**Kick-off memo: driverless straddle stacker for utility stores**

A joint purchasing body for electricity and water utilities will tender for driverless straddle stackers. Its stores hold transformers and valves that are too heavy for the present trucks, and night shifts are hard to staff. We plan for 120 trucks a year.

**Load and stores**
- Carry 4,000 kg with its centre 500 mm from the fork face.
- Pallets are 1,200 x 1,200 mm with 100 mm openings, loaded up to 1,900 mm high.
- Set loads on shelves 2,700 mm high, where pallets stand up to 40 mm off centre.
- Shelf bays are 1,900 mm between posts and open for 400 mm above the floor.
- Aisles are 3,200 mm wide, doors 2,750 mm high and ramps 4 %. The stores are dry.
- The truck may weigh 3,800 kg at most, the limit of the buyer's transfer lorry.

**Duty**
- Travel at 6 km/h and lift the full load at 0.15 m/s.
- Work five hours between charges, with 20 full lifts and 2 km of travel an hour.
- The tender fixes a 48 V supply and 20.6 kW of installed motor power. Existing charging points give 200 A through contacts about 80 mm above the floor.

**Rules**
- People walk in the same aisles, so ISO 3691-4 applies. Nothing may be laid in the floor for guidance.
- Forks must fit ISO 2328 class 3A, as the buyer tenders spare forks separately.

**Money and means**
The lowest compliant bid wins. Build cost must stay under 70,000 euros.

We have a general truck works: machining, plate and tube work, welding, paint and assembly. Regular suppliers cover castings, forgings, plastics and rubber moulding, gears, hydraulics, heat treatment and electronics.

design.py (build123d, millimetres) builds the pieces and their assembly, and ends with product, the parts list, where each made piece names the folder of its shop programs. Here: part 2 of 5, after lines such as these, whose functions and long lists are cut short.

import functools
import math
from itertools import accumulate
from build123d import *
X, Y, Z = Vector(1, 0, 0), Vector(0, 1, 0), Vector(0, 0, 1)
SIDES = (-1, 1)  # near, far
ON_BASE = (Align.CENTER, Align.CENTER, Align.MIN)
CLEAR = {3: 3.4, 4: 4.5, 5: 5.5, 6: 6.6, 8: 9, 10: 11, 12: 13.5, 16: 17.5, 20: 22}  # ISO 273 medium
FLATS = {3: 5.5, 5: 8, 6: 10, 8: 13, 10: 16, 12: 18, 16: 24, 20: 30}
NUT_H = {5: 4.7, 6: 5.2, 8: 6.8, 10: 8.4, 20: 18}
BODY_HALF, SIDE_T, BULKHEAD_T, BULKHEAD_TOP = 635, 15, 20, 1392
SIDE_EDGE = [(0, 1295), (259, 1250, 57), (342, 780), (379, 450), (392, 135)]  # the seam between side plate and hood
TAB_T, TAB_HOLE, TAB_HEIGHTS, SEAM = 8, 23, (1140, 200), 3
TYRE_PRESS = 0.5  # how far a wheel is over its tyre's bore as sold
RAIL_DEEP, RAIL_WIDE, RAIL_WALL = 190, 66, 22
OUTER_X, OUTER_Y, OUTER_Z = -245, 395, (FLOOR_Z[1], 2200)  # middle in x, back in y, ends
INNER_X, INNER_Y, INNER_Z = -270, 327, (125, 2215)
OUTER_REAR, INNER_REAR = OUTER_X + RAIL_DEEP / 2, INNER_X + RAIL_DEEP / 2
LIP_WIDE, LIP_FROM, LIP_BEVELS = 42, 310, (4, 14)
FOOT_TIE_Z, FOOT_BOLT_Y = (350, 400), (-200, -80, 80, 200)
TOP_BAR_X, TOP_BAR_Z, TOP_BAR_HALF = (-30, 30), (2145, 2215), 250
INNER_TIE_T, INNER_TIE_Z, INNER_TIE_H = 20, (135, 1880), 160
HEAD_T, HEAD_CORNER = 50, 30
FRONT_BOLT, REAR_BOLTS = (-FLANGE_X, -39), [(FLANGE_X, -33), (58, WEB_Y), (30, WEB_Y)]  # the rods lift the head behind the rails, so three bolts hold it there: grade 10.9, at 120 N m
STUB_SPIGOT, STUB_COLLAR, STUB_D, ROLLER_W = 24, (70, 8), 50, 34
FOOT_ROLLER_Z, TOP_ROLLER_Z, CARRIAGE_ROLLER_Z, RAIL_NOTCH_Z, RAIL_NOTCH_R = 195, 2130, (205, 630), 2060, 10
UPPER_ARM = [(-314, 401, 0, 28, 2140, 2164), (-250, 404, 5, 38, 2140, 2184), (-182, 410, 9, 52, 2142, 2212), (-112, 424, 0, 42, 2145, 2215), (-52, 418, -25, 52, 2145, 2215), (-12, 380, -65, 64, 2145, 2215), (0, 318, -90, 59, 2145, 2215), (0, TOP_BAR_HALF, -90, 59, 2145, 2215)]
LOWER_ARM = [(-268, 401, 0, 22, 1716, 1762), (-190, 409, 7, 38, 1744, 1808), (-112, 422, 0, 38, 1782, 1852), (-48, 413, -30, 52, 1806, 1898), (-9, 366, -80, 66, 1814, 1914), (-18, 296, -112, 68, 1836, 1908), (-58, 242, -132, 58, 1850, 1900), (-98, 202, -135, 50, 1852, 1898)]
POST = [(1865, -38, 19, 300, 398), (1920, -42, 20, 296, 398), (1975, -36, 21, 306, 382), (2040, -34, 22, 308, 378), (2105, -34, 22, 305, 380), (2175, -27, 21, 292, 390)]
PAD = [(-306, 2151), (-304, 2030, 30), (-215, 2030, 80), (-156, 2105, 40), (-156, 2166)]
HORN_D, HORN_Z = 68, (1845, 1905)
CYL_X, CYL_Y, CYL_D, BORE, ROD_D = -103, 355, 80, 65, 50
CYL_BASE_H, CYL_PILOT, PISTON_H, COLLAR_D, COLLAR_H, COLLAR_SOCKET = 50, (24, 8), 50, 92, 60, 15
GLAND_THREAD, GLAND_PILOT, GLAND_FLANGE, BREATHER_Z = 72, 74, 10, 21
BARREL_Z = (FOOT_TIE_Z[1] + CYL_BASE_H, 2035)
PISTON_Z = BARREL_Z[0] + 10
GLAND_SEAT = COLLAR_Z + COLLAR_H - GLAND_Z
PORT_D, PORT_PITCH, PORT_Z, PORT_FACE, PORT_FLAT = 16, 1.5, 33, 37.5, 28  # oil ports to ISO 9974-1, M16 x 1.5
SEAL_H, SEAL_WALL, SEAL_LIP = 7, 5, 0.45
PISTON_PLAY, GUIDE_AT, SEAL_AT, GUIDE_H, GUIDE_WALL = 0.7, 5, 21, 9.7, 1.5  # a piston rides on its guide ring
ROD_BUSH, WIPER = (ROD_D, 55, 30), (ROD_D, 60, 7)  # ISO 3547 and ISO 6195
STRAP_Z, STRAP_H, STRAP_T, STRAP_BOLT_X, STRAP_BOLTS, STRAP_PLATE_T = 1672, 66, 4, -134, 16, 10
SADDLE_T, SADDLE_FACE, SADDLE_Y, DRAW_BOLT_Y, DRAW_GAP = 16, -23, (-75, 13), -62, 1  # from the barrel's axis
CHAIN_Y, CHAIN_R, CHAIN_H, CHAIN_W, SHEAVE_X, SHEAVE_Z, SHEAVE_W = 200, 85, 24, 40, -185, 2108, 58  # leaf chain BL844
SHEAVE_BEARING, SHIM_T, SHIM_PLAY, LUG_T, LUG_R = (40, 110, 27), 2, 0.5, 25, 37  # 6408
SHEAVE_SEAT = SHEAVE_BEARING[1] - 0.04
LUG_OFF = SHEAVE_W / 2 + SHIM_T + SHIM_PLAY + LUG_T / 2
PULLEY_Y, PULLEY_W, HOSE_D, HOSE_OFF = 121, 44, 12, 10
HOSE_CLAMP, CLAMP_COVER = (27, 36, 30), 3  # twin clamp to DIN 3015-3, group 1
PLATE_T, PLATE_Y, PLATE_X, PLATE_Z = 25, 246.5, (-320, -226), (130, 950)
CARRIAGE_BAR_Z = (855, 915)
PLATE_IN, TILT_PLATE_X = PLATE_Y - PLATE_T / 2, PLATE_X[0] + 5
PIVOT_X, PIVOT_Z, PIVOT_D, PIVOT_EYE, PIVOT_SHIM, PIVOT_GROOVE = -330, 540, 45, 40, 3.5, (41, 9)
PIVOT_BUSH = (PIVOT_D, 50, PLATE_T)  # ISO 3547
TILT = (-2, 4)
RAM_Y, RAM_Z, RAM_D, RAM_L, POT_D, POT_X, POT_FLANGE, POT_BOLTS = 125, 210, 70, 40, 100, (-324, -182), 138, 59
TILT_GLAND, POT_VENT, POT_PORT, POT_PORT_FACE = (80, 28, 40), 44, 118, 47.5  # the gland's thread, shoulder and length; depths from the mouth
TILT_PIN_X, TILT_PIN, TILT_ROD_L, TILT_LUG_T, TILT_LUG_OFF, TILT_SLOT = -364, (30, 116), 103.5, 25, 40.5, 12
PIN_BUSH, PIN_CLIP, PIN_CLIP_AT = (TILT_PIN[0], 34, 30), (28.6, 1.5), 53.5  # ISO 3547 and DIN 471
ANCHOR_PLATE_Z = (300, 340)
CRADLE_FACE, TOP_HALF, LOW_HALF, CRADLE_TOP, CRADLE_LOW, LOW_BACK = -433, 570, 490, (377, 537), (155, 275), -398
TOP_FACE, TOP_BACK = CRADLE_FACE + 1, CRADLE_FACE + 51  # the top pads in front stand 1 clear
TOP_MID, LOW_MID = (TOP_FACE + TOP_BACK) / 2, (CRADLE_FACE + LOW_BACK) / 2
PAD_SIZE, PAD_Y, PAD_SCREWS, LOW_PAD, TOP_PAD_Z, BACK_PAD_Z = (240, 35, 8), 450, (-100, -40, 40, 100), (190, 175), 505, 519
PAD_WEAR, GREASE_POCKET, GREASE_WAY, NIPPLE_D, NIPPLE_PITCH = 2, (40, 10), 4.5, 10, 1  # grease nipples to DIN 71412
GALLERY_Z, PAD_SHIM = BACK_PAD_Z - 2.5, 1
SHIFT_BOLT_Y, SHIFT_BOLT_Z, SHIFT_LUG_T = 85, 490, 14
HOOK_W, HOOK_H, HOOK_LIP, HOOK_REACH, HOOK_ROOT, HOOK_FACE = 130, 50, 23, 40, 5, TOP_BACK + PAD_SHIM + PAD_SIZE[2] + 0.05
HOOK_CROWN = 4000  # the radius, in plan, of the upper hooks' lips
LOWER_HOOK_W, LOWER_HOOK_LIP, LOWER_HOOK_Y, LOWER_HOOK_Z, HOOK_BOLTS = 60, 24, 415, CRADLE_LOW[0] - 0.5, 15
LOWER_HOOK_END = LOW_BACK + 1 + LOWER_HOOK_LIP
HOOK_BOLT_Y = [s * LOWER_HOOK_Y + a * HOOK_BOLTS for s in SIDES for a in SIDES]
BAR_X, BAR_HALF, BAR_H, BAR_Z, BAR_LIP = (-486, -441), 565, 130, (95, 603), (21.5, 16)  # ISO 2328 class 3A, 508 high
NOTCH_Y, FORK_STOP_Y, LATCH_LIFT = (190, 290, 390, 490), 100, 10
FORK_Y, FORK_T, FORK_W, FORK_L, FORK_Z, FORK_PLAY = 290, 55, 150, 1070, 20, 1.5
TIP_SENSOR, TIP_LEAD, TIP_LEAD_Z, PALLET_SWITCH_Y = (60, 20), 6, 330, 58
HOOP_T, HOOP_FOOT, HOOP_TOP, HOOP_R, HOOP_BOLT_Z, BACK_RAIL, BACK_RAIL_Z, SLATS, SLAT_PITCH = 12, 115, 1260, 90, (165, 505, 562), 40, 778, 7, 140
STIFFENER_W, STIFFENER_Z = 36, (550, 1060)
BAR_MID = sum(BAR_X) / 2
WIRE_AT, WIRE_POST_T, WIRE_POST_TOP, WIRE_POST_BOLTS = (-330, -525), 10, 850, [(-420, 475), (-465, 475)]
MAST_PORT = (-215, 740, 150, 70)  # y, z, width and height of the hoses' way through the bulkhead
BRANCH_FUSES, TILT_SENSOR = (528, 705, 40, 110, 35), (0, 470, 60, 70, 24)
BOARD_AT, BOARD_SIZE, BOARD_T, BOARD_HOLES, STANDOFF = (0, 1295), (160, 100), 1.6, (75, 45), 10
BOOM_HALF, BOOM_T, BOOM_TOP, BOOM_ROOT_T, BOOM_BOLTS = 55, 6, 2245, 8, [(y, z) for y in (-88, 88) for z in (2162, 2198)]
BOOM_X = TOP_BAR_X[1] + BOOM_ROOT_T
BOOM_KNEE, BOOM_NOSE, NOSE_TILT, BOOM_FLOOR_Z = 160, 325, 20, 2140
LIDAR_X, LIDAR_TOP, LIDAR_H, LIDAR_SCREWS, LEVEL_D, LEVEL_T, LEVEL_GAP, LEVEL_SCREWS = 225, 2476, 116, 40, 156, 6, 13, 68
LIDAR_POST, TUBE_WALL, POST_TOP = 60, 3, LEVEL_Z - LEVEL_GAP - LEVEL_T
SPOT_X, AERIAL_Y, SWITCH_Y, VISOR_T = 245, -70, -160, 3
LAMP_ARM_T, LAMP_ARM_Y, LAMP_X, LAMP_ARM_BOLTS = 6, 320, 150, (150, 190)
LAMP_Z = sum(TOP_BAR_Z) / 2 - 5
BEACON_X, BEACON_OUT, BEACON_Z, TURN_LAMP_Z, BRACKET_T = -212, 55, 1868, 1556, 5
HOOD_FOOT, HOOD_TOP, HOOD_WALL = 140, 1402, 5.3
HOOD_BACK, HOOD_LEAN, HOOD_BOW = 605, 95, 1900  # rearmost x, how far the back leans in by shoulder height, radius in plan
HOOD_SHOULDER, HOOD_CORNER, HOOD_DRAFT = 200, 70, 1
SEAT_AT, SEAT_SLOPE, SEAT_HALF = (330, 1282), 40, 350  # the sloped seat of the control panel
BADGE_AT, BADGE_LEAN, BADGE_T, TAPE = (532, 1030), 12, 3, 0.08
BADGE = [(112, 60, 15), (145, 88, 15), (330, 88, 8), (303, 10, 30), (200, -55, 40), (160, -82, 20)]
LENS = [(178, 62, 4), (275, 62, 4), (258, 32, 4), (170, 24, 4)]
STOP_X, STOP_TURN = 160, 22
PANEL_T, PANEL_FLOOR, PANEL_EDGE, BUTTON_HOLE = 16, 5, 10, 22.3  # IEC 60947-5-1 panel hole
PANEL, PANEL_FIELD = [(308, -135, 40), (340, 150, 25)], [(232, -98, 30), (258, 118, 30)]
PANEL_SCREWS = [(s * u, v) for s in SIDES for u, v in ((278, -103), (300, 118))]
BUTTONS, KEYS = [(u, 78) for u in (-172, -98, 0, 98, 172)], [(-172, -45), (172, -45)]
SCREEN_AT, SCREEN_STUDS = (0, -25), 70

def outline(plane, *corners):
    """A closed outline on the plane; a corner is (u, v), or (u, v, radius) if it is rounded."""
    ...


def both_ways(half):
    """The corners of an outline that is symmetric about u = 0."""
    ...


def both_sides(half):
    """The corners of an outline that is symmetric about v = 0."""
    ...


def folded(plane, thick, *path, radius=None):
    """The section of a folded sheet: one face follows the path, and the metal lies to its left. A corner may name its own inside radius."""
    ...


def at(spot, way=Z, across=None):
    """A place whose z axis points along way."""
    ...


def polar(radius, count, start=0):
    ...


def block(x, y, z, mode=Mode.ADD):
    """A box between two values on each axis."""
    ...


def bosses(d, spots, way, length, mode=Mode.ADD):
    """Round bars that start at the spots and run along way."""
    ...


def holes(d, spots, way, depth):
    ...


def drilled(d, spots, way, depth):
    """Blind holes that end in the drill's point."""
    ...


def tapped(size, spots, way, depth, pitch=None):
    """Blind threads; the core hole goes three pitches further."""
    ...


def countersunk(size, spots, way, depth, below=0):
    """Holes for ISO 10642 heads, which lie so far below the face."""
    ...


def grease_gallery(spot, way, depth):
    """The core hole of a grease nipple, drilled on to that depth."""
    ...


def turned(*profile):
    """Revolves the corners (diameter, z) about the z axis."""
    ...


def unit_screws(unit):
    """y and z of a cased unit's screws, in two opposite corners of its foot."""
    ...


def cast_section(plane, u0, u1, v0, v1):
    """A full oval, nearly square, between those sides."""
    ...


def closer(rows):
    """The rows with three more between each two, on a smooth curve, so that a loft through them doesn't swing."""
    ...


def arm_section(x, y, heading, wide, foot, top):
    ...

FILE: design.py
@functools.cache
def top_tie_blank():
    """The far casting before it is drilled."""
    with BuildPart() as casting:
        extrude(outline(Plane.XZ.offset(-OUTER_Y), *PAD), -12)
        fillet(casting.edges().group_by(Axis.Y)[-1].sort_by(Axis.Z)[:-1], 7)
        loft([arm_section(*row) for row in closer(UPPER_ARM)])
        loft([cast_section(Plane.XY.offset(z), *sides) for z, *sides in closer(POST)])
        loft([arm_section(*row) for row in closer(LOWER_ARM)])
        bosses(HORN_D, [(SHEAVE_X + CHAIN_R, CHAIN_Y, HORN_Z[0])], Z, HORN_Z[1] - HORN_Z[0])  # the chain's anchor sits in this horn
        block((-400, OUTER_REAR + 1), (300, OUTER_Y), (1600, 2300), Mode.SUBTRACT)  # the faces that are welded to the rail
    return casting.part


def make_far_top_tie():
    with BuildPart() as casting:
        add(top_tie_blank())
        holes(CLEAR[20], [(SHEAVE_X + CHAIN_R, CHAIN_Y, HORN_Z[0])], Z, HORN_Z[1] - HORN_Z[0])
    return casting.part


def make_near_top_tie():
    with BuildPart() as casting:
        add(mirror(make_far_top_tie(), Plane.XZ, mode=Mode.PRIVATE))
    return casting.part


def make_top_bar():
    with BuildPart() as bar:
        block(TOP_BAR_X, (-TOP_BAR_HALF, TOP_BAR_HALF), TOP_BAR_Z)
        tapped(10, [(TOP_BAR_X[1], y, z) for y, z in BOOM_BOLTS], -X, 20)
        tapped(8, [(TOP_BAR_X[1], s * y, LAMP_Z) for s in SIDES for y in LAMP_ARM_BOLTS], -X, 18)
        tapped(8, [(-10, AERIAL_Y, TOP_BAR_Z[1])], -Z, 14)
        tapped(12, [(-10, SWITCH_Y, TOP_BAR_Z[0])], Z, 18)
    return bar.part


def make_inner_tie():
    with BuildPart() as tie:
        corners = [(INNER_Y - 12, 0), (INNER_Y - 12, INNER_TIE_H), (255, INNER_TIE_H), (215, INNER_TIE_H - 40, 40)]
        extrude(outline(Plane.YZ, *both_ways(corners)), INNER_TIE_T)
    return tie.part


def over_inner_rails(spots, z):
    """Spots of a rail's section, on both inner rails."""
    return [(INNER_X + x, s * (INNER_Y + y), z) for s in SIDES for x, y in spots]


def make_mast_head():
    """The carriage's plates rise through the gap between its ears."""
    front, ear, inside = INNER_X - RAIL_DEEP / 2, CYL_X + 40, INNER_Y - RAIL_WIDE + 4
    with BuildPart() as head:
        corners = [(SHEAVE_X - LUG_R, inside, HEAD_CORNER), (front, inside, 10), (front, INNER_Y), (-160, INNER_Y + LIP_WIDE, 20), (-142, CYL_Y + 38, 15), (ear, CYL_Y + 38, 30), (ear, 310, 30), (-75, 250, 40)]
        extrude(outline(Plane.XY, *both_sides(corners)), HEAD_T)
        holes(CLEAR[16], [(CYL_X, s * CYL_Y, 0) for s in SIDES], Z, HEAD_T)
        holes(CLEAR[12], over_inner_rails([FRONT_BOLT, *REAR_BOLTS], 0), Z, HEAD_T)
    return head.part


def make_sheave_lug():
    """Built round the pin's axis."""
    with BuildPart() as lug:
        with BuildSketch(Plane.XZ):
            Circle(LUG_R)
            Rectangle(2 * LUG_R, INNER_Z[1] - SHEAVE_Z, align=(Align.CENTER, Align.MIN))
        extrude(amount=LUG_T / 2, both=True)
        holes(SHEAVE_BEARING[0], [(0, -LUG_T / 2, 0)], Y, LUG_T)
        holes(8, [(LUG_R, 0, 0)], -X, LUG_R)  # set screw
    return lug.part


def make_sheave(stock=0):
    """The chain's plates run on their edges, so the tread is hardened; the seats keep so much stock a side for grinding."""
    seat, bore, wide = SHEAVE_SEAT, SHEAVE_SEAT - 2 * stock, SHEAVE_BEARING[2]
    half, tread, flange = SHEAVE_W / 2, 2 * CHAIN_R - CHAIN_H, 2 * CHAIN_R + 4
    with BuildPart() as sheave:
        turned(*both_sides([(seat - 10, half - wide), (bore, half - wide), (bore, half - 1 - stock), (seat + 2, half), (flange - 2, half), (flange, half - 1), (flange, CHAIN_W / 2 + 1), (tread, CHAIN_W / 2 + 1)]))
    return sheave.part


def make_sheave_pin():
    """z = 0 is under the head, beside the hose pulley."""
    d, long = SHEAVE_BEARING[0] - 0.03, CHAIN_Y + LUG_OFF + LUG_T / 2 - PULLEY_Y + PULLEY_W / 2 + 0.5
    with BuildPart() as pin:
        turned((0, -6), (50, -6), (52, -5), (52, 0), (d, 0), (d, long - 1), (d - 2, long), (3.46, long), (0, long - 3))
    return pin.part


def make_hose_pulley():
    half, tread, flange, bore, groove = PULLEY_W / 2, 2 * CHAIN_R - HOSE_D, 2 * CHAIN_R + 10, SHEAVE_BEARING[0] + 0.2, HOSE_D / 2 + 1
    with BuildPart() as pulley:
        turned(*both_sides([(bore, half - 1), (bore + 2, half), (flange, half), (flange, HOSE_OFF + groove), (tread, HOSE_OFF + groove), (tread, HOSE_OFF - groove), (flange, HOSE_OFF - groove)]))
    return pulley.part


def port(face, z):
    """An oil port on +x, and the flat that its union seals on."""
    block((face, 2 * face), (-face, face), (z - PORT_FLAT / 2, z + PORT_FLAT / 2), Mode.SUBTRACT)
    tapped(PORT_D, [(face, 0, z)], -X, 14, PORT_PITCH)


def cylinder_base_blank():
    """Its pilot stands in the foot tie. The piston rests on the boss, so that the oil gets under it."""
    spigot, top, pilot, foot = BORE - 0.3, PISTON_Z - FOOT_TIE_Z[1], CYL_PILOT[0] - 0.2, -CYL_PILOT[1]
    with BuildPart() as base:
        turned((0, foot), (pilot - 2, foot), (pilot, foot + 1), (pilot, 0), (CYL_D - 2, 0), (CYL_D, 1), (CYL_D, CYL_BASE_H), (spigot, CYL_BASE_H), (spigot, top - 4), (spigot - 2, top - 3), (28, top - 3), (28, top), (0, top))
    return base.part


def make_cylinder_base():
    floor = PISTON_Z - FOOT_TIE_Z[1] - 3
    with BuildPart() as base:
        add(cylinder_base_blank())
        port(PORT_FACE, PORT_Z)
        tapped(12, [(0, 0, -CYL_PILOT[1])], Z, CYL_PILOT[1] + 19)
        drilled(9, [(20, 0, floor)], -Z, floor - PORT_Z)
    return base.part


def make_barrel():
    """Cylinder tube, which is sold honed to H8."""
    with BuildPart() as barrel:
        Cylinder(CYL_D / 2, BARREL_Z[1] - BARREL_Z[0], align=ON_BASE)
        Hole(BORE / 2)
    return barrel.part


def make_collar():
    """Its socket goes over the barrel and is welded outside, above the piston's travel; the cone leads the seal in."""
    thread, mouth, socket = COLLAR_H - 30, COLLAR_H - 6, CYL_D + 0.2
    with BuildPart() as collar:
        turned((socket, 0), (COLLAR_D - 2, 0), (COLLAR_D, 1), (COLLAR_D, COLLAR_H), (GLAND_PILOT + 1, COLLAR_H), (GLAND_PILOT, COLLAR_H - 0.5), (GLAND_PILOT, mouth), (GLAND_THREAD, mouth), (GLAND_THREAD, thread),
               (GLAND_THREAD + 1, thread), (GLAND_THREAD + 1, thread - 6), (BORE + 3, thread - 6), (BORE, COLLAR_SOCKET), (socket, COLLAR_SOCKET))
        holes(8, [(COLLAR_D / 2, 0, BREATHER_Z)], -X, 20)  # M8 x 1 for the rod side's breather
    return collar.part


def gland_bore(face, back):
    """A gland's bore from its face inward: the wiper's recess, the bush's seat, and clearance."""
    (_, recess, deep), (rod, seat, long) = WIPER, ROD_BUSH
    step, shoulder = face - deep, face - deep - 1 - long
    return [(recess + 1, face), (recess, face - 0.5), (recess, step), (seat + 1, step), (seat, step - 1), (seat, shoulder), (rod + 2, shoulder), (rod + 2, back)]


def make_gland():
    """z = 0 is the face that stops the piston. The rod side breathes round its nose."""
    seat, top, nose, pilot, relief = GLAND_SEAT, GLAND_SEAT + GLAND_FLANGE, BORE - 2, GLAND_PILOT - 0.1, GLAND_THREAD - 3
    with BuildPart() as gland:
        turned((nose - 1, 0), (nose, 0.5), (nose, seat - 28), (relief, seat - 28), (GLAND_THREAD, seat - 26.5), (GLAND_THREAD, seat - 9), (relief, seat - 9), (relief, seat - 4), (pilot, seat - 4), (pilot, seat),
               (COLLAR_D - 2, seat), (COLLAR_D - 2, top - 2), (COLLAR_D - 6, top), *gland_bore(top, 0))
        drilled(6.6, [(s * 37, 0, top) for s in SIDES], -Z, 6)  # pin spanner
    return gland.part


def piston_side(bore, foot, top):
    """A piston's side from the oil's end up, with the grooves of its guide ring and its seal."""
    d = bore - PISTON_PLAY
    groove = lambda wall, start, high: [(d, foot + start - 0.2), (bore - 2 * wall, foot + start - 0.2), (bore - 2 * wall, foot + start + high), (d, foot + start + high)]
    return [(d - 2, foot), (d, foot + 1), *groove(GUIDE_WALL, GUIDE_AT, GUIDE_H), *groove(SEAL_WALL, SEAL_AT, SEAL_H), (d, top - 1), (d - 2, top)]


def make_piston():
    with BuildPart() as piston:
        turned((0, 0), *piston_side(BORE, 0, PISTON_H), (16, PISTON_H), (16, PISTON_H + 5), (20, PISTON_H + 5), (20, PISTON_H + 28), (16, PISTON_H + 30), (0, PISTON_H + 30))
    return piston.part


def make_piston_rod():
    long = INNER_Z[1] - PISTON_Z - PISTON_H
    with BuildPart() as rod:
        Cylinder(ROD_D / 2, long, align=ON_BASE)
        tapped(20, [(0, 0, 0)], Z, 36)
        tapped(16, [(0, 0, long)], -Z, 35)
    return rod.part


def make_strap_plate():
    with BuildPart() as plate:
        extrude(outline(Plane.XZ, *both_sides([(-262, STRAP_H / 2, 4), (CYL_X + 4, STRAP_H / 2, 4)])), STRAP_PLATE_T / 2, both=True)
        holes(8, [(STRAP_BOLT_X, -STRAP_PLATE_T / 2, s * STRAP_BOLTS) for s in SIDES], Y, STRAP_PLATE_T)
    return plate.part


def make_cylinder_saddle():
    """Stands on the outer rail's rear face; built round the barrel's axis."""
    back = OUTER_REAR - CYL_X
    with BuildPart() as saddle:
        block((back, SADDLE_FACE), SADDLE_Y, (-SADDLE_T / 2, SADDLE_T / 2))
        Hole(CYL_D / 2)
        holes(8, [(SADDLE_FACE, DRAW_BOLT_Y, 0)], -X, SADDLE_FACE - back)
    return saddle.part


def make_cylinder_strap():
    """Built round the barrel's axis. One leg is bolted to the strap plate; a bolt springs the other down onto the saddle, which draws the barrel in."""
    r, leg, bolt, flange = CYL_D / 2, OUTER_Y + STRAP_PLATE_T - CYL_Y, STRAP_BOLT_X - CYL_X, SADDLE_FACE + DRAW_GAP
    tangent = r / math.cos(math.radians(45))
    with BuildPart() as strap:
        extrude(folded(Plane.XY, STRAP_T, (bolt - 16, leg), (tangent - leg, leg), (tangent + r, -r, r), (flange, -r), (flange, SADDLE_Y[0])), STRAP_H / 2, both=True)
        holes(CLEAR[8], [(bolt, leg, s * STRAP_BOLTS) for s in SIDES], Y, STRAP_T)
        holes(CLEAR[8], [(flange, DRAW_BOLT_Y, 0)], X, STRAP_T)
    return strap.part


def make_lamp_bracket():
    """Its shelf's top lies on z = 0 and its back on y = 0."""
    with BuildPart() as bracket:
        extrude(folded(Plane.YZ, BRACKET_T, (0, 60), (0, -BRACKET_T), (BEACON_OUT + 30, -BRACKET_T)), 32, both=True)
        holes(CLEAR[8], [(0, BEACON_OUT, 0)], -Z, BRACKET_T)
    return bracket.part


# ---------------------------------------------------------------- sensor boom


def make_boom_root():
    with BuildPart() as root:
        extrude(outline(Plane.YZ, *both_ways([(108, TOP_BAR_Z[0] - 12, 8), (108, TOP_BAR_Z[1] + 8, 8)])), BOOM_ROOT_T)
        holes(CLEAR[10], [(0, y, z) for y, z in BOOM_BOLTS], X, BOOM_ROOT_T)
    return root.part


def nose_spot(down):
    """x and z of a point on the boom's nose, so far down from its top edge."""
    return BOOM_NOSE - down * math.sin(math.radians(NOSE_TILT)), BOOM_TOP - down * math.cos(math.radians(NOSE_TILT))


def make_boom_side():
    with BuildPart() as side:
        corners = [(BOOM_X, BOOM_FLOOR_Z), (BOOM_X, TOP_BAR_Z[1]), (BOOM_KNEE, BOOM_TOP, 10), (*nose_spot(0), 10), nose_spot((BOOM_TOP - BOOM_FLOOR_Z) / math.cos(math.radians(NOSE_TILT)))]
        extrude(outline(Plane.XZ, *corners), BOOM_T / 2, both=True)
    return side.part


def make_boom_deck():
    way = Vector(-math.cos(math.radians(NOSE_TILT)), 0, math.sin(math.radians(NOSE_TILT)))
    x, z = nose_spot(65)
    with BuildPart() as deck:
        extrude(folded(Plane.XZ, BOOM_T, nose_spot(110), nose_spot(0), (BOOM_KNEE, BOOM_TOP), (BOOM_X + 40, TOP_BAR_Z[1] + 10)), BOOM_HALF, both=True)
        holes(6, [(x, s * 42, z) for s in SIDES], way, BOOM_T)
    return deck.part


def make_boom_floor():
    with BuildPart() as floor:
        block((-40, 25), (-BOOM_HALF, BOOM_HALF), (0, 8))
        holes(8, [(0, 0, 0)], Z, 8)
    return floor.part


def make_lidar_post():
    with BuildPart() as post:
        with BuildSketch():
            RectangleRounded(LIDAR_POST, LIDAR_POST, 2 * TUBE_WALL)
            RectangleRounded(LIDAR_POST - 2 * TUBE_WALL, LIDAR_POST - 2 * TUBE_WALL, TUBE_WALL, mode=Mode.SUBTRACT)
        extrude(amount=POST_TOP - BOOM_TOP)
    return post.part


def make_post_cap():
    with BuildPart() as cap:
        Cylinder(LEVEL_D / 2, LEVEL_T, align=ON_BASE)
        Hole(7.5)
        holes(6, [(x, y, 0) for x, y in polar(LEVEL_SCREWS, 4)], Z, LEVEL_T)
    return cap.part


def make_levelling_plate():
    with BuildPart() as plate:
        Cylinder(LEVEL_D / 2, LEVEL_T, align=ON_BASE)
        holes(CLEAR[6], [(x, y, 0) for x, y in polar(LEVEL_SCREWS, 4)], Z, LEVEL_T)
        holes(CLEAR[5], [(x, y, 0) for x, y in polar(LIDAR_SCREWS, 4, 45)], Z, LEVEL_T)
    return plate.part


def make_visor():
    """Lies on the boom's nose with z away from it and y up along it."""
    with BuildPart() as visor:
        extrude(folded(Plane.YZ, VISOR_T, (-30, 0), (52, 0), (52, 112), (20, 112)), 52, both=True)
        holes(CLEAR[6], [(s * 42, 0, 0) for s in SIDES], Z, VISOR_T)
    return visor.part


def make_lamp_arm():
    with BuildPart() as arm:
        path = [(LAMP_X + 40, LAMP_ARM_Y), (105, LAMP_ARM_Y), (TOP_BAR_X[1], 230), (TOP_BAR_X[1], 130)]
        extrude(folded(Plane.XY, LAMP_ARM_T, *path, radius=8), 28, both=True)
        holes(CLEAR[8], [(TOP_BAR_X[1], y, 0) for y in LAMP_ARM_BOLTS], X, LAMP_ARM_T)
        holes(CLEAR[8], [(LAMP_X, LAMP_ARM_Y, 0)], -Y, LAMP_ARM_T)
    return arm.part


# ---------------------------------------------------------------- carriage, cradle and forks


def make_roller_plate():
    """Its back steps in to pass the mast head's round corner."""
    (front, back), (foot, top), flank = PLATE_X, PLATE_Z, math.radians(55)
    nose = PIVOT_X - PIVOT_EYE / math.sin(flank)
    root = (front - nose) * math.tan(flank)
    with BuildPart() as plate:
        corners = [(front, foot, 10), (back, foot, 10), (back, 670, 20), (back - 30, 705, 20), (back - 30, top, 10), (front, top, 10), (front, PIVOT_Z + root, 40), (nose, PIVOT_Z, PIVOT_EYE), (front, PIVOT_Z - root, 40)]
        extrude(outline(Plane.XZ, *corners), PLATE_T / 2, both=True)
        holes(PIVOT_D, [(PIVOT_X, -PLATE_T / 2, PIVOT_Z)], Y, PLATE_T)
        holes(CLEAR[8], [(back, 0, PIVOT_Z)], -X, back - PIVOT_X - PIVOT_EYE)
        holes(8, [(PIVOT_X, 0, PIVOT_Z)], X, PIVOT_EYE)  # the set screw goes in from behind and leaves the eye's loaded side whole
        holes(STUB_SPIGOT, [(INNER_X, -PLATE_T / 2, z) for z in CARRIAGE_ROLLER_Z], Y, PLATE_T)
    return plate.part


def make_carriage_bar():
    with BuildPart() as bar:
        block((0, PLATE_T), (-PLATE_IN, PLATE_IN), CARRIAGE_BAR_Z)
    return bar.part


def make_tilt_plate():
    with BuildPart() as plate:
        block((0, PLATE_T), (-PLATE_IN, PLATE_IN), (PLATE_Z[0], ANCHOR_PLATE_Z[0]))
        holes(POT_D + 0.4, [(0, s * RAM_Y, RAM_Z) for s in SIDES], X, PLATE_T)
        holes(8, [(0, s * RAM_Y + y, RAM_Z + z) for s in SIDES for y, z in polar(POT_BOLTS, 4, 45)], X, PLATE_T)
    return plate.part


def make_anchor_plate():
    with BuildPart() as plate:
        block((TILT_PLATE_X, TILT_PLATE_X + 85), (-PLATE_IN, PLATE_IN), ANCHOR_PLATE_Z)
        holes(CLEAR[20], [(SHEAVE_X - CHAIN_R, s * CHAIN_Y, ANCHOR_PLATE_Z[0]) for s in SIDES], Z, 40)
        tapped(8, [(SHEAVE_X - CHAIN_R, s * 60, ANCHOR_PLATE_Z[1]) for s in SIDES], -Z, 18)
    return plate.part


def tilt_cylinder_blank(bore=RAM_D):
    """Single-acting, as forks and load press the cradle's foot against it; z = 0 is its mouth. It is bolted on by its flange, so that no weld draws its bore."""
    long, flange, (thread, shoulder, _) = POT_X[1] - POT_X[0], TILT_PLATE_X - POT_X[0], TILT_GLAND
    floor, relief = 15 - long, RAM_D + 1
    with BuildPart() as pot:
        turned((0, -long), (POT_D - 4, -long), (POT_D, 2 - long), (POT_D, -flange), (POT_FLANGE, -flange), (POT_FLANGE, -1), (POT_FLANGE - 2, 0), (thread, 0), (thread, 6 - shoulder), (thread + 1, 6 - shoulder), (thread + 1, -shoulder),
               (RAM_D + 2, -shoulder), (bore, -shoulder - 3), (bore, floor + 4), (relief, floor + 4), (relief, floor), (0, floor))
    return pot.part


def make_tilt_cylinder():
    with BuildPart() as pot:
        add(tilt_cylinder_blank())
        port(POT_PORT_FACE, -POT_PORT)
        holes(CLEAR[8], [(x, y, 0) for x, y in polar(POT_BOLTS, 4, 45)], -Z, TILT_PLATE_X - POT_X[0])
        holes(8, [(-POT_D / 2, 0, -POT_VENT)], X, 20)  # M8 x 1 for the rod side's breather
    return pot.part


def make_tilt_gland():
    """Guides the rod, and ends the tilt back; z = 0 is its face."""
    (thread, shoulder, long), nose = TILT_GLAND, RAM_D - 0.1
    with BuildPart() as gland:
        turned((nose - 2, -long), (nose, 1 - long), (nose, -shoulder), (thread - 3, -shoulder), (thread - 3, 5 - shoulder), (thread, 6.5 - shoulder), (thread, 0), *gland_bore(0, -long))
        drilled(4.5, [(s * 34.5, 0, 0) for s in SIDES], -Z, 6)  # pin spanner
    return gland.part


def make_tilt_piston():
    """Piston and rod in one; z = 0 is the eye, in whose bush the pin turns."""
    rod = ROD_D - 0.04
    with BuildPart() as piston:
        turned((0, -TILT_ROD_L - RAM_L), *piston_side(RAM_D, -TILT_ROD_L - RAM_L, -TILT_ROD_L), (rod, -TILT_ROD_L), (rod, 20), (rod - 3, 24), (0, 24))
        holes(PIN_BUSH[1], [(-ROD_D, 0, 0)], X, 2 * ROD_D)
    return piston.part


def make_tilt_lug(stock=0):
    """Built round the middle of the slot that the pin rolls in; stock is what the cut leaves there for milling."""
    back = LOW_BACK - TILT_PIN_X
    with BuildPart() as lug:
        extrude(outline(Plane.XZ, *both_sides([(back, 38), (26, 30, 15)])), TILT_LUG_T / 2, both=True)
        with BuildSketch(Plane.XZ):
            SlotCenterToCenter(TILT_SLOT, TILT_PIN[0] + 0.3 - 2 * stock, rotation=90)
        extrude(amount=TILT_LUG_T, both=True, mode=Mode.SUBTRACT)
    return lug.part


def make_pivot_shaft():
    """A set screw in each groove locks it to the roller plates."""
    d, half, (groove, wide) = PIVOT_D - 0.05, PLATE_Y + PLATE_T / 2, PIVOT_GROOVE
    with BuildPart() as shaft:
        turned(*both_sides([(0, half), (d - 2, half), (d, half - 1), (d, PLATE_Y + wide / 2), (groove, PLATE_Y + wide / 2), (groove, PLATE_Y - wide / 2), (d, PLATE_Y - wide / 2)]))
    return shaft.part


def make_cradle_arm():
    """Its back edge comes to lie on the tilt plate, and so ends the tilt forward."""
    back = lambda z: TILT_PLATE_X - 0.3 + (PIVOT_Z - z) * math.tan(math.radians(TILT[0]))
    with BuildPart() as arm:
        corners = [(LOW_BACK, 170), (back(170), 170, 15), (back(400), 400, 100), (PIVOT_X + PIVOT_EYE, PIVOT_Z - 45, 50), (PIVOT_X + PIVOT_EYE, PIVOT_Z + PIVOT_EYE, PIVOT_EYE), (PIVOT_X - 35, PIVOT_Z + PIVOT_EYE, 30),
                   (TOP_BACK, CRADLE_TOP[1] - 5), (TOP_BACK, CRADLE_TOP[0] - 8), (LOW_BACK, CRADLE_TOP[0] - 40)]
        extrude(outline(Plane.XZ, *corners), PLATE_T / 2, both=True)
        holes(PIVOT_BUSH[1], [(PIVOT_X, -PLATE_T / 2, PIVOT_Z)], Y, PLATE_T)
    return arm.part


def pad_screws(y):
    return [s * y + along for s in SIDES for along in PAD_SCREWS]


def make_cradle_top_bar():
    with BuildPart() as bar:
        block((TOP_FACE, TOP_BACK), (-TOP_HALF, TOP_HALF), CRADLE_TOP)
        tapped(5, [(TOP_MID, y, CRADLE_TOP[1]) for y in pad_screws(PAD_Y)], -Z, 10)
        tapped(5, [(TOP_FACE, y, TOP_PAD_Z) for y in pad_screws(PAD_Y)], X, 10)
        tapped(5, [(TOP_BACK, y, BACK_PAD_Z) for y in pad_screws(PAD_Y)], -X, 10)
        tapped(16, [(TOP_BACK, s * SHIFT_BOLT_Y, SHIFT_BOLT_Z) for s in SIDES], -X, 25)
        tapped(8, [(TOP_BACK, y, z) for y, z in WIRE_POST_BOLTS], -X, 14)
        tapped(6, [(TOP_BACK, y, z) for y, z in unit_screws(TILT_SENSOR)], -X, 12)
        for s in SIDES:  # from a nipple in each end to the pockets of the top and back pads
            grease_gallery((TOP_MID, s * TOP_HALF, GALLERY_Z), -s * Y, TOP_HALF - PAD_Y + 2)
            holes(GREASE_WAY, [(TOP_MID, s * (PAD_Y + 12), CRADLE_TOP[1])], -Z, CRADLE_TOP[1] - GALLERY_Z)
            holes(GREASE_WAY, [(TOP_BACK, s * (PAD_Y + 2), GALLERY_Z)], -X, TOP_BACK - TOP_MID)
    return bar.part


def make_cradle_low_bar():
    with BuildPart() as bar:
        block((CRADLE_FACE, LOW_BACK), (-LOW_HALF, LOW_HALF), CRADLE_LOW)
        tapped(5, [(CRADLE_FACE, y, LOW_PAD[1]) for y in pad_screws(LOW_PAD[0])], X, 10)
        for s in SIDES:
            grease_gallery((LOW_MID, s * LOW_PAD[0], CRADLE_LOW[1]), -Z, CRADLE_LOW[1] - LOW_PAD[1] + 4)
            holes(GREASE_WAY, [(CRADLE_FACE, s * LOW_PAD[0], LOW_PAD[1])], X, LOW_MID - CRADLE_FACE)
    return bar.part


def make_wear_pad():
    """The screws' heads lie below the face by what it may wear; the slot holds grease."""
    with BuildPart() as pad:
        with BuildSketch():
            Rectangle(*PAD_SIZE[:2])
            SlotOverall(*GREASE_POCKET, mode=Mode.SUBTRACT)
        extrude(amount=PAD_SIZE[2])
        countersunk(5, [(x, 0, PAD_SIZE[2]) for x in PAD_SCREWS], -Z, PAD_SIZE[2], PAD_WEAR)
    return pad.part


def make_pad_shim():
    """Lies under a back pad. Its thickness is picked from 0.2 to 1.8 to suit the two weldments, so that the fork frame hangs upright and runs free."""
    with BuildPart() as shim:
        with BuildSketch():
            Rectangle(*PAD_SIZE[:2])
            SlotOverall(*GREASE_POCKET, mode=Mode.SUBTRACT)
        extrude(amount=PAD_SHIM)
        holes(CLEAR[5], [(x, 0, 0) for x in PAD_SCREWS], Z, PAD_SHIM)
    return shim.part


def make_wire_post():
    """Carries the draw wire's end past the mast."""
    face, out = TOP_BACK, -620
    with BuildPart() as post:
        extrude(folded(Plane.XZ, WIRE_POST_T, (WIRE_AT[0] + 18, WIRE_POST_TOP), (face, WIRE_POST_TOP), (face, 455), radius=16), -out, dir=-Y)
        corners = [(out, 455, 40), (-400, 455), (-400, 495), (out + 36, 495, 15), (out + 36, 790, 15), (WIRE_AT[1] + 15, 800, 8), (WIRE_AT[1] + 15, 860), (out, 860)]
        extrude(outline(Plane.YZ.offset(face), *corners), 100, mode=Mode.INTERSECT)
        holes(CLEAR[8], [(face, y, z) for y, z in WIRE_POST_BOLTS], X, WIRE_POST_T)
        holes(6.6, [(*WIRE_AT, WIRE_POST_TOP)], -Z, WIRE_POST_T)
    return post.part


def fork_bar_section():
    """ISO 2328 class 3 with its lip up; the face that the forks bear on is x = 0 and the lip's top is z = 0."""
    thick, (wide, high) = BAR_X[1] - BAR_X[0], BAR_LIP
    return [(0, 0), (wide, 0), (wide + high * math.tan(math.radians(20)), -high), (thick, -high), (thick, -BAR_H), (0, -BAR_H)]


def make_upper_fork_bar():
    with BuildPart() as bar:
        extrude(outline(Plane.XZ, *fork_bar_section()), BAR_HALF, both=True)
        drilled(11, [(BAR_LIP[0] / 2, s * y, 0) for s in SIDES for y in NOTCH_Y], -Z, 12)
        tapped(10, [(BAR_LIP[0] / 2, s * FORK_STOP_Y, 0) for s in SIDES], -Z, 19)
        for s in SIDES:
            tapped(12, [(BAR_MID - BAR_X[0], s * BAR_HALF, z - BAR_Z[1]) for z in HOOP_BOLT_Z[1:]], -s * Y, 28)
    return bar.part


def make_lower_fork_bar():
    with BuildPart() as bar:
        extrude(outline(Plane.XZ, *fork_bar_section()), BAR_HALF, both=True)
        tapped(8, [(BAR_LIP[0] / 2, y, 0) for y in (0, -PALLET_SWITCH_Y)], -Z, 16)
        tapped(10, [(BAR_X[1] - BAR_X[0], y, BAR_Z[0] - LOWER_HOOK_Z + HOOK_H / 2) for y in HOOK_BOLT_Y], -X, 30)
        for s in SIDES:
            tapped(12, [(BAR_MID - BAR_X[0], s * BAR_HALF, BAR_Z[0] - HOOP_BOLT_Z[0])], -s * Y, 28)
    return bar.part


def make_end_post():
    with BuildPart() as post:
        Box(BAR_X[1] - BAR_X[0], 40, BAR_Z[1] - BAR_Z[0] - 2 * BAR_H, align=ON_BASE)
    return post.part

def make_upper_hook(stock=0):
    """z = 0 is the face that rides on the top pad; stock is what the cut leaves on the running faces. It is bevelled for its weld to the fork bar.
    Its lip is milled crowned, so that it bears near its middle, and not on an edge, when the load bends the bars."""
    bar, lip, end, crown = BAR_X[1], HOOK_FACE - stock, HOOK_FACE + HOOK_LIP, Axis((HOOK_FACE + HOOK_CROWN, 0, 0), Z)
    with BuildPart() as hook:
        corners = [(bar, 12), (bar + 12 + HOOK_REACH, -HOOK_REACH), (end, -HOOK_REACH, 8), (end, HOOK_H, 25), (bar + 20, HOOK_H), (bar, HOOK_H - 20)]
        extrude(outline(Plane.XZ, *corners), HOOK_W / 2, both=True)
        throat = outline(Plane.XZ, (bar, -HOOK_H), (lip, -HOOK_H), (lip, -stock, HOOK_ROOT), (bar, -stock))
        if stock:
            extrude(throat, HOOK_W, both=True, mode=Mode.SUBTRACT)
        else:
            revolve(throat.rotate(crown, -3), crown, 6, mode=Mode.SUBTRACT)
    return hook.part


def make_lower_hook():
    """Keeps the fork frame's foot from swinging out, and carries no load; z = 0 is the face under the cradle's bar."""
    lip, end = LOWER_HOOK_END - LOWER_HOOK_LIP, LOWER_HOOK_END
    with BuildPart() as hook:
        corners = [(BAR_X[1], 0), (lip - 8, 0), (lip - 8, 4, 2), (lip, 4, 2), (lip, -26), (end, -26, 8), (end, HOOK_H, 5), (BAR_X[1], HOOK_H)]
        extrude(outline(Plane.XZ, *corners), LOWER_HOOK_W / 2, both=True)
        holes(CLEAR[10], [(BAR_X[1], s * HOOK_BOLTS, HOOK_H / 2) for s in SIDES], X, end - BAR_X[1])
    return hook.part


def make_tip_sensor():
    """Looks ahead from a notch in the fork's tip; its lead is potted in a groove along the fork's side."""
    (long, wide), tip, blade, side = TIP_SENSOR, -FORK_T - FORK_L, FORK_Z + FORK_T, FORK_W / 2
    low, back = FORK_Z + (FORK_T - TIP_LEAD) / 2, (TIP_LEAD - FORK_T) / 2
    with BuildPart() as sensor:
        block((tip + 12, tip + long), (side - wide, side), (blade - 12, blade - 1))
        extrude(folded(Plane.XZ.offset(-side), TIP_LEAD, (tip + long - 5, blade - 11), (tip + 620, low, 2000), (back, low), (back, TIP_LEAD_Z + 5), radius=25), TIP_LEAD, dir=-Y)
    return sensor.part


def make_fork():
    """A bought fork, forged with an upset heel and welded hooks to ISO 2328 class 3A; x = 0 is the shank's back."""
    face, tip, blade, (lip, high) = -FORK_T, -FORK_T - FORK_L, FORK_Z + FORK_T, BAR_LIP
    foot, top, slope = BAR_Z[0] - FORK_PLAY, BAR_Z[1], math.tan(math.radians(20))
    with BuildPart() as fork:
        corners = [(0, FORK_Z, 35), (0, foot - 34), (42, foot - 30, 8), (42, foot + high - 3), (lip + 1 + (high - 4) * slope, foot + high - 3), (lip + 1, foot), (0, foot),
                   (0, top), (lip + 1.2, top), (lip + 1.2 + (high - 3) * slope, top - high + 3), (42, top - high + 3), (42, top + 36, 15), (face, top + 36, 15),
                   (face, blade, 22), (tip, blade, 5), (tip, blade - 13, 5), (tip + 620, FORK_Z)]
        extrude(outline(Plane.XZ, *corners), FORK_W / 2, both=True)
        holes(16, [(lip / 2, 0, top + 36)], -Z, 36)  # latch pin
        block((tip, tip + TIP_SENSOR[0]), (FORK_W / 2 - TIP_SENSOR[1], FORK_W / 2), (FORK_Z, blade), Mode.SUBTRACT)
        add(make_tip_sensor(), mode=Mode.SUBTRACT)
    return fork.part


def make_backrest_hoop():
    out = BAR_HALF + HOOP_T
    with BuildPart() as hoop:
        section = folded(Plane.YZ, HOOP_T, (out, HOOP_FOOT), (out, HOOP_TOP), (-out, HOOP_TOP), (-out, HOOP_FOOT), radius=HOOP_R - HOOP_T / 2)
        extrude(section, (BAR_X[1] - BAR_X[0]) / 2, both=True)
        for s in SIDES:
            holes(CLEAR[12], [(0, s * out, z) for z in HOOP_BOLT_Z[1:]], -s * Y, HOOP_T)
            countersunk(12, [(0, s * out, HOOP_BOLT_Z[0])], -s * Y, HOOP_T)  # flush, as it shifts between the legs
    return hoop.part


def make_backrest_stiffener():
    """A flat on the rear edge of the hoop's side."""
    # It ends above the cradle's top bar, which slides under it
    foot, top = STIFFENER_Z
    with BuildPart() as flat:
        extrude(outline(Plane.XZ, (0, foot), (STIFFENER_W, foot), (STIFFENER_W, top - 30), (6, top), (0, top)), HOOP_T / 2, both=True)
    return flat.part


def make_backrest_rail():
    with BuildPart() as rail:
        with BuildSketch(Plane.XZ):
            RectangleRounded(BACK_RAIL, BACK_RAIL, 2 * TUBE_WALL)
            RectangleRounded(BACK_RAIL - 2 * TUBE_WALL, BACK_RAIL - 2 * TUBE_WALL, TUBE_WALL, mode=Mode.SUBTRACT)
        extrude(amount=BAR_HALF, both=True)
    return rail.part


def make_backrest_slat():
    with BuildPart() as slat:
        Box(30, 8, HOOP_TOP - HOOP_T - BACK_RAIL_Z - BACK_RAIL / 2, align=ON_BASE)
    return slat.part


# ---------------------------------------------------------------- hood


def ease(v, a, b):
    """0 at a, 1 at b, and a smooth blend between them."""
    t = min(max((v - a) / (b - a), 0), 1)
    return t * t * (3 - 2 * t)


def rounded(a, b, r):
    """Distance to two faces that meet in an edge of radius r."""
    return math.hypot(max(a + r, 0), max(b + r, 0)) + min(max(a, b) + r, 0) - r


def hood_back(y, z):
    """x of the hood's back: bowed in plan, leaning in, with a sunken field between the shoulders, a raised band and the badge's boss."""
    x = HOOD_BACK - y * y / (2 * HOOD_BOW) - HOOD_LEAN * (max(z - HOOD_FOOT, 0) / 1100) ** 2
    rise = ease(z, 550, 1250)
    x += rise * (38 * ease(y, 405 - 15 * rise, 455 + 45 * rise) - 26)
    x += 16 * ease(z, 400, 950) * ease(z, 1100, 1000) * ease(y, 215, 150)
    low, high = 938 + 95 * ease(y, 130, 350), 1097 + 28 * ease(y, 85, 150)
    boss = ease(z, low - 65, low) * ease(z, high + 55, high) * ease(y, 400, 340)
    return x + boss * (BADGE_AT[0] - (z - BADGE_AT[1]) * math.tan(math.radians(BADGE_LEAN)) - x)


def hood_profile(x, y, z):
    """Distance to back, top and panel seat."""
    slope = math.radians(SEAT_SLOPE)
    top = z - HOOD_TOP + (x + 40) * math.tan(math.radians(HOOD_DRAFT))
    seat = (x - SEAT_AT[0]) * math.sin(slope) + (z - SEAT_AT[1]) * math.cos(slope) - 90 * ease(abs(y), SEAT_HALF, SEAT_HALF + 110)
    return rounded(rounded(x - hood_back(abs(y), z), top, 40 + (HOOD_SHOULDER - 40) * ease(abs(y), 300, 480)), seat, 20)


def hood_side(x):
    return BODY_HALF - x * math.tan(math.radians(HOOD_DRAFT))


def hood_spot(ray, across, turn):
    """Where a ray (x, z, angle) of one section meets the skin, and the normal there; turn is how far round the side's edge the section lies."""
    x0, z0, angle = ray
    sunk, share = HOOD_CORNER * (1 - math.cos(math.radians(turn))), across / BODY_HALF
    near, far = 0, 800
    for _ in range(30):
        s = (near + far) / 2
        x, z = x0 + s * math.cos(math.radians(angle)), z0 + s * math.sin(math.radians(angle))
        y = share * hood_side(x)
        near, far = (s, far) if hood_profile(x, y, z) < -sunk else (near, s)
    skin = lambda x, y, z: rounded(hood_profile(x, y, z), abs(y) - hood_side(x), HOOD_CORNER)
    normal = Vector(skin(x + 0.01, y, z) - skin(x - 0.01, y, z), skin(x, y + 0.01, z) - skin(x, y - 0.01, z), skin(x, y, z + 0.01) - skin(x, y, z - 0.01))
    return Vector(x, y, z), normal.normalized()


@functools.cache
def hood_body(inside=0):
    """The hood as a solid, lofted through upright sections from side to side; it runs past the trim lines at front and foot."""
    heights = [90, 195, 300, 400, 490, 570, 640, 700, 750, 790, 820, 842, 858, *range(870, 1171, 10)]
    fan = (0, 1.5, 3.2, 5, 7, 9.5, 12, 15, 18, 22, 26, 30, 35, 40, 45, 50, 55, 60, 66, 73, 81, 90)
    rays = [(60, z, 0) for z in heights] + [(60, 1180, a) for a in fan] + [(x, 1180, 90) for x in (15, -30, -75)]
    flat = BODY_HALF - HOOD_CORNER
    half = [(flat * k / 48, 0) for k in range(49)] + [(flat + HOOD_CORNER * math.sin(math.radians(t)), t) for t in (10, 20, 30, 40, 50, 59, 67, 74, 80, 85, 88.5, 90)]
    middle = [hood_spot(ray, 400, 0)[0] for ray in rays]
    steps = [0, *accumulate((b - a).length for a, b in zip(middle, middle[1:]))]
    sections = []
    for across, turn in [(-a, t) for a, t in half[:0:-1]] + half:
        spots = [spot - normal * inside for spot, normal in (hood_spot(ray, across, turn) for ray in rays)]
        wall = math.copysign(inside, across) * math.sin(math.radians(turn)) / math.cos(math.radians(HOOD_DRAFT))
        corner = Vector(-90 - inside, across / BODY_HALF * hood_side(-90 - inside) - wall, 60 - inside)
        sections.append(Wire([Edge.make_spline(spots, parameters=steps), Edge.make_line(spots[-1], corner), Edge.make_line(corner, spots[0])]))
    return Solid.make_loft(sections)


def leaning(spot, rise):
    """A plane on the hood's back whose normal rises by so many degrees, with u across the truck."""
    return Plane((spot[0], 0, spot[1]), x_dir=Y, z_dir=(math.cos(math.radians(rise)), 0, math.sin(math.radians(rise))))


SEAT, BADGE_FACE = leaning(SEAT_AT, 90 - SEAT_SLOPE), leaning(BADGE_AT, BADGE_LEAN)


def stop_spot(side):
    return hood_spot((STOP_X, 1180, 90), side * (BODY_HALF - HOOD_CORNER * (1 - math.sin(math.radians(STOP_TURN)))), STOP_TURN)


def tab_place(side, z):
    """Where a tab stands on the side plate's edge, under the hood's side wall."""
    (x0, z0, *_), (x1, z1, *_) = next((a, b) for a, b in zip(SIDE_EDGE[1:], SIDE_EDGE[2:]) if b[1] <= z)
    x = x0 + (x1 - x0) * (z - z0) / (z1 - z0) + 0.1
    return Pos(x, side * (hood_side(x) - HOOD_WALL - TAB_T / 2), z) * Rot(0, 0, -side * HOOD_DRAFT) * Rot(0, -math.degrees(math.atan2(x1 - x0, z0 - z1)), 0)


def hood_screw_place(side, z):
    return tab_place(side, z) * at((TAB_HOLE, side * (TAB_T / 2 + HOOD_WALL), 0), side * Y)


def hood_holes():
    """Diameter, spot and outward normal of each drilled hole."""
    on_seat = lambda d, spots: [(d, SEAT.from_local_coords(spot), SEAT.z_dir) for spot in spots]
    screws = [Plane(hood_screw_place(s, z)) for s in SIDES for z in TAB_HEIGHTS]
    return [*[(BUTTON_HOLE, *stop_spot(s)) for s in SIDES], *[(CLEAR[6], screw.origin, screw.z_dir) for screw in screws], *on_seat(CLEAR[6], PANEL_SCREWS),
            *on_seat(36, BUTTONS + KEYS), *on_seat(24, [(SCREEN_AT[0] + a * SCREEN_STUDS, SCREEN_AT[1]) for a in (-1, 0, 1)])]


def side_opening(side):
    with BuildSketch(Plane.XZ.offset(-side * (BODY_HALF - 8))) as opening:
        add(outline(Plane.XY, (-40, SIDE_EDGE[0][1] + 7, 20), *SIDE_EDGE[1:-1], (SIDE_EDGE[-1][0] + 2, 90, 20), (-40, 90, 20)))
        offset(amount=SEAM, kind=Kind.INTERSECTION)
    return opening.sketch


def make_hood():
    outside, inside = hood_body(), hood_body(HOOD_WALL)
    with BuildPart() as hood:
        add(outside)
        block((0, 800), (-700, 700), (HOOD_FOOT, 1500), Mode.INTERSECT)
        add(inside, mode=Mode.SUBTRACT)
        for s in SIDES:
            extrude(side_opening(s), 60, both=True, mode=Mode.SUBTRACT)
        add([Solid.make_cylinder(d / 2, 20, Plane(spot + normal * 5, z_dir=-normal)) for d, spot, normal in hood_holes()], mode=Mode.SUBTRACT)
    return hood.part


def make_control_panel():
    with BuildPart() as panel:
        extrude(outline(Plane.XY, *both_ways(PANEL)), PANEL_T)
        fillet(panel.edges().group_by(Axis.Z)[-1], PANEL_EDGE)
        extrude(outline(Plane.XY.offset(PANEL_FLOOR), *both_ways(PANEL_FIELD)), PANEL_T, mode=Mode.SUBTRACT)
        holes(BUTTON_HOLE, [(u, v, 0) for u, v in BUTTONS + KEYS + [SCREEN_AT]], Z, PANEL_FLOOR)
        holes(CLEAR[5], [(SCREEN_AT[0] + s * SCREEN_STUDS, SCREEN_AT[1], 0) for s in SIDES], Z, PANEL_FLOOR)
        holes(CLEAR[6], [(u, v, 0) for u, v in PANEL_SCREWS], Z, PANEL_T)
    return panel.part


def make_badge():
    with BuildPart() as badge:
        extrude(outline(Plane.XY, *both_ways(BADGE)), BADGE_T)
        for s in SIDES:
            extrude(outline(Plane.XY, *[(s * u, v, r) for u, v, r in LENS]), BADGE_T, mode=Mode.SUBTRACT)
    return badge.part


def make_reflector():
    with BuildPart() as lens:
        with BuildSketch():
            add(outline(Plane.XY, *LENS))
            offset(amount=-0.4)
        extrude(amount=BADGE_T / 2, both=True)
    return lens.part


def make_output_board():
    with BuildPart() as board:
        with BuildSketch():
            RectangleRounded(*BOARD_SIZE, 3)
            with GridLocations(2 * BOARD_HOLES[0], 2 * BOARD_HOLES[1], 2, 2):
                Circle(1.6, mode=Mode.SUBTRACT)
        extrude(amount=BOARD_T)
    return board.part


# ---------------------------------------------------------------- standard parts; a screw's shank points to -z from the face that bears


@functools.cache
def make_screw(standard, size, length):
    head = {"ISO4762": {3: 5.5, 5: 8.5, 6: 10, 8: 13, 10: 16, 12: 18}, "ISO7380": {6: 10.5}, "ISO10642": {5: 11.2, 8: 17.9, 12: 26.9}}.get(standard, {}).get(size)
    with BuildPart() as screw:
        bosses(size, [(0, 0, 0)], -Z, length)
        if standard == "ISO4017":
            with BuildSketch():
                RegularPolygon(FLATS[size] / 2, 6, major_radius=False)
            extrude(amount={6: 4, 8: 5.3, 10: 6.4, 12: 7.5, 16: 10}[size])
        elif standard == "ISO4762":
            bosses(head, [(0, 0, 0)], Z, size)
        elif standard == "ISO7380":
            turned((0, 0), (head, 0), (head, 0.55 * size, 0.42 * size), (0, 0.55 * size))
        elif standard == "ISO10642":
            turned((0, 0), (head, 0), (size, -0.62 * size), (0, -0.62 * size))
        if standard != "ISO4017":
            with BuildSketch(Plane.XY.offset({"ISO4762": size, "ISO7380": 0.55 * size}.get(standard, 0))):
                RegularPolygon((0.4 if standard == "ISO4762" else 0.28) * size, 6, major_radius=False)
            extrude(amount=-0.4 * size, mode=Mode.SUBTRACT)
    return screw.part


@functools.cache
def make_nut(size, flats=None, high=None):
    with BuildPart() as nut:
        with BuildSketch():
            RegularPolygon((flats or FLATS[size]) / 2, 6, major_radius=False)
            Circle(size / 2, mode=Mode.SUBTRACT)
        extrude(amount=high or NUT_H[size])
    return nut.part


def make_ring(bore, outside, high):
    """A shim or a washer."""
    with BuildPart() as ring:
        turned((bore, 0), (outside, 0), (outside, high), (bore, high))
    return ring.part


def make_cup_seal(bore):
    """A U-cup, open toward -z, with its lips as they stand before fitting."""
    out, lip = bore + 2 * SEAL_WALL, 2 * SEAL_LIP
    with BuildPart() as seal:
        turned((bore + 0.4, SEAL_H), (bore + 0.4, 4), (bore - lip, 1), (bore + 0.4, 0), (bore + 3.4, 0), (bore + SEAL_WALL, 4), (out - 3.4, 0), (out - 0.4, 0), (out + lip, 1), (out - 0.4, 4), (out - 0.4, SEAL_H))
    return seal.part


def make_guide_ring(bore):
    """A split band round a piston."""
    with BuildPart() as ring:
        add(make_ring(bore - 2 * GUIDE_WALL, bore - 0.1, GUIDE_H))
        block((0, bore), (-1, 1), (0, GUIDE_H), Mode.SUBTRACT)
    return ring.part


def make_wiper():
    """Its lip points to +z, as it stands before fitting."""
    rod, case, high = WIPER
    with BuildPart() as wiper:
        turned((rod + 1, 0), (case + 0.04, 0), (case + 0.04, high - 1), (case - 3, high - 1), (rod + 4, 3), (rod + 1, high), (rod - 0.6, high), (rod + 1, 3))
    return wiper.part


def make_bush(shaft, seat, long):
    """A wrapped bush, with the bore that it has once it is pressed into an H7 seat."""
    with BuildPart() as bush:
        turned((shaft + 0.08, 0), (seat - 1, 0), (seat + 0.04, 1), (seat + 0.04, long - 1), (seat - 1, long), (shaft + 0.08, long))
    return bush.part


def make_breather():
    with BuildPart() as breather:
        turned((0, -6), (8, -6), (8, 0), (10, 0), (10, 9, 3), (0, 9))
        with BuildSketch():
            RegularPolygon(5.5, 6, major_radius=False)
        extrude(amount=4)
        holes(4, [(0, 0, -6)], Z, 15)  # the sintered disc in this bore isn't drawn
    return breather.part


def make_grease_nipple():
    with BuildPart() as nipple:
        turned((0, -5.5), (NIPPLE_D, -5.5), (NIPPLE_D, 3), (4.9, 4.4), (4.9, 5.8), (6.5, 6.8), (6.5, 7.9), (3.2, 10.5), (0, 10.5))
        with BuildSketch():
            RegularPolygon(5.5, 6, major_radius=False)
        extrude(amount=3)
        holes(2.5, [(0, 0, -5.5)], Z, 8.5)
    return nipple.part


def make_grommet(hole, panel):
    """z = 0 is the face of the panel."""
    with BuildPart() as grommet:
        turned((hole - 10, -3, 2), (hole + 10, -3, 2), (hole + 10, 0), (hole, 0), (hole, panel), (hole + 10, panel), (hole + 10, panel + 3, 2), (hole - 10, panel + 3, 2))
    return grommet.part


def make_edge_guard():
    """A rubber channel, laid round the hoses' way through the bulkhead."""
    long, high = MAST_PORT[2:]
    with BuildPart() as guard:
        for start, thick, more in ((-3, 3, 10), (0, BULKHEAD_T, 0), (BULKHEAD_T, 3, 10)):
            with BuildSketch(Plane.XY.offset(start)):
                SlotOverall(long + more, high + more)
                SlotOverall(long - 6, high - 6, mode=Mode.SUBTRACT)
            extrude(amount=thick)
    return guard.part


def make_hose_clamp():
    """Both halves and their cover plate, built round the middle between the hoses."""
    thick, wide, high = HOSE_CLAMP
    with BuildPart() as clamp:
        block((-thick / 2 - CLAMP_COVER, thick / 2), (-wide / 2, wide / 2), (-high / 2, high / 2))
        holes(HOSE_D, [(0, s * HOSE_OFF, -high / 2) for s in SIDES], Z, high)
        holes(CLEAR[6], [(thick / 2, 0, 0)], -X, thick + CLAMP_COVER)
    return clamp.part


def make_cable_gland():
    with BuildPart() as gland:
        turned((0, -8), (12, -8), (12, 0), (14, 0), (14, 20, 4), (0, 20))
        with BuildSketch():
            RegularPolygon(7.5, 6, major_radius=False)
        extrude(amount=14)
        holes(5, [(0, 0, -8)], Z, 28)
    return gland.part


def make_tilt_pin():
    d, half, (groove, thick) = TILT_PIN[0] - 0.03, TILT_PIN[1] / 2, PIN_CLIP
    with BuildPart() as pin:
        turned(*both_sides([(0, half), (d - 2, half), (d, half - 1), (d, PIN_CLIP_AT + thick + 0.1), (groove, PIN_CLIP_AT + thick + 0.1), (groove, PIN_CLIP_AT), (d, PIN_CLIP_AT)]))
    return pin.part


def make_circlip():
    groove, thick = PIN_CLIP
    with BuildPart() as ring:
        add(make_ring(groove, groove + 7, thick))
        block((groove / 2, groove / 2 + 5), (-6, 6), (0, thick))
        block((0, groove), (-2, 2), (0, thick), Mode.SUBTRACT)
        holes(2, [(groove / 2 + 2.5, s * 4, 0) for s in SIDES], Z, thick)
    return ring.part


def make_tyre(d, wide, seat):
    # Its band is drawn as the wheel stretches it, all but the last 0.1
    with BuildPart() as tyre:
        turned(*both_sides([(seat + TYRE_PRESS - 0.1, wide / 2), (seat + 12, wide / 2), (d, wide / 2 - 5, 8)]))
    return tyre.part
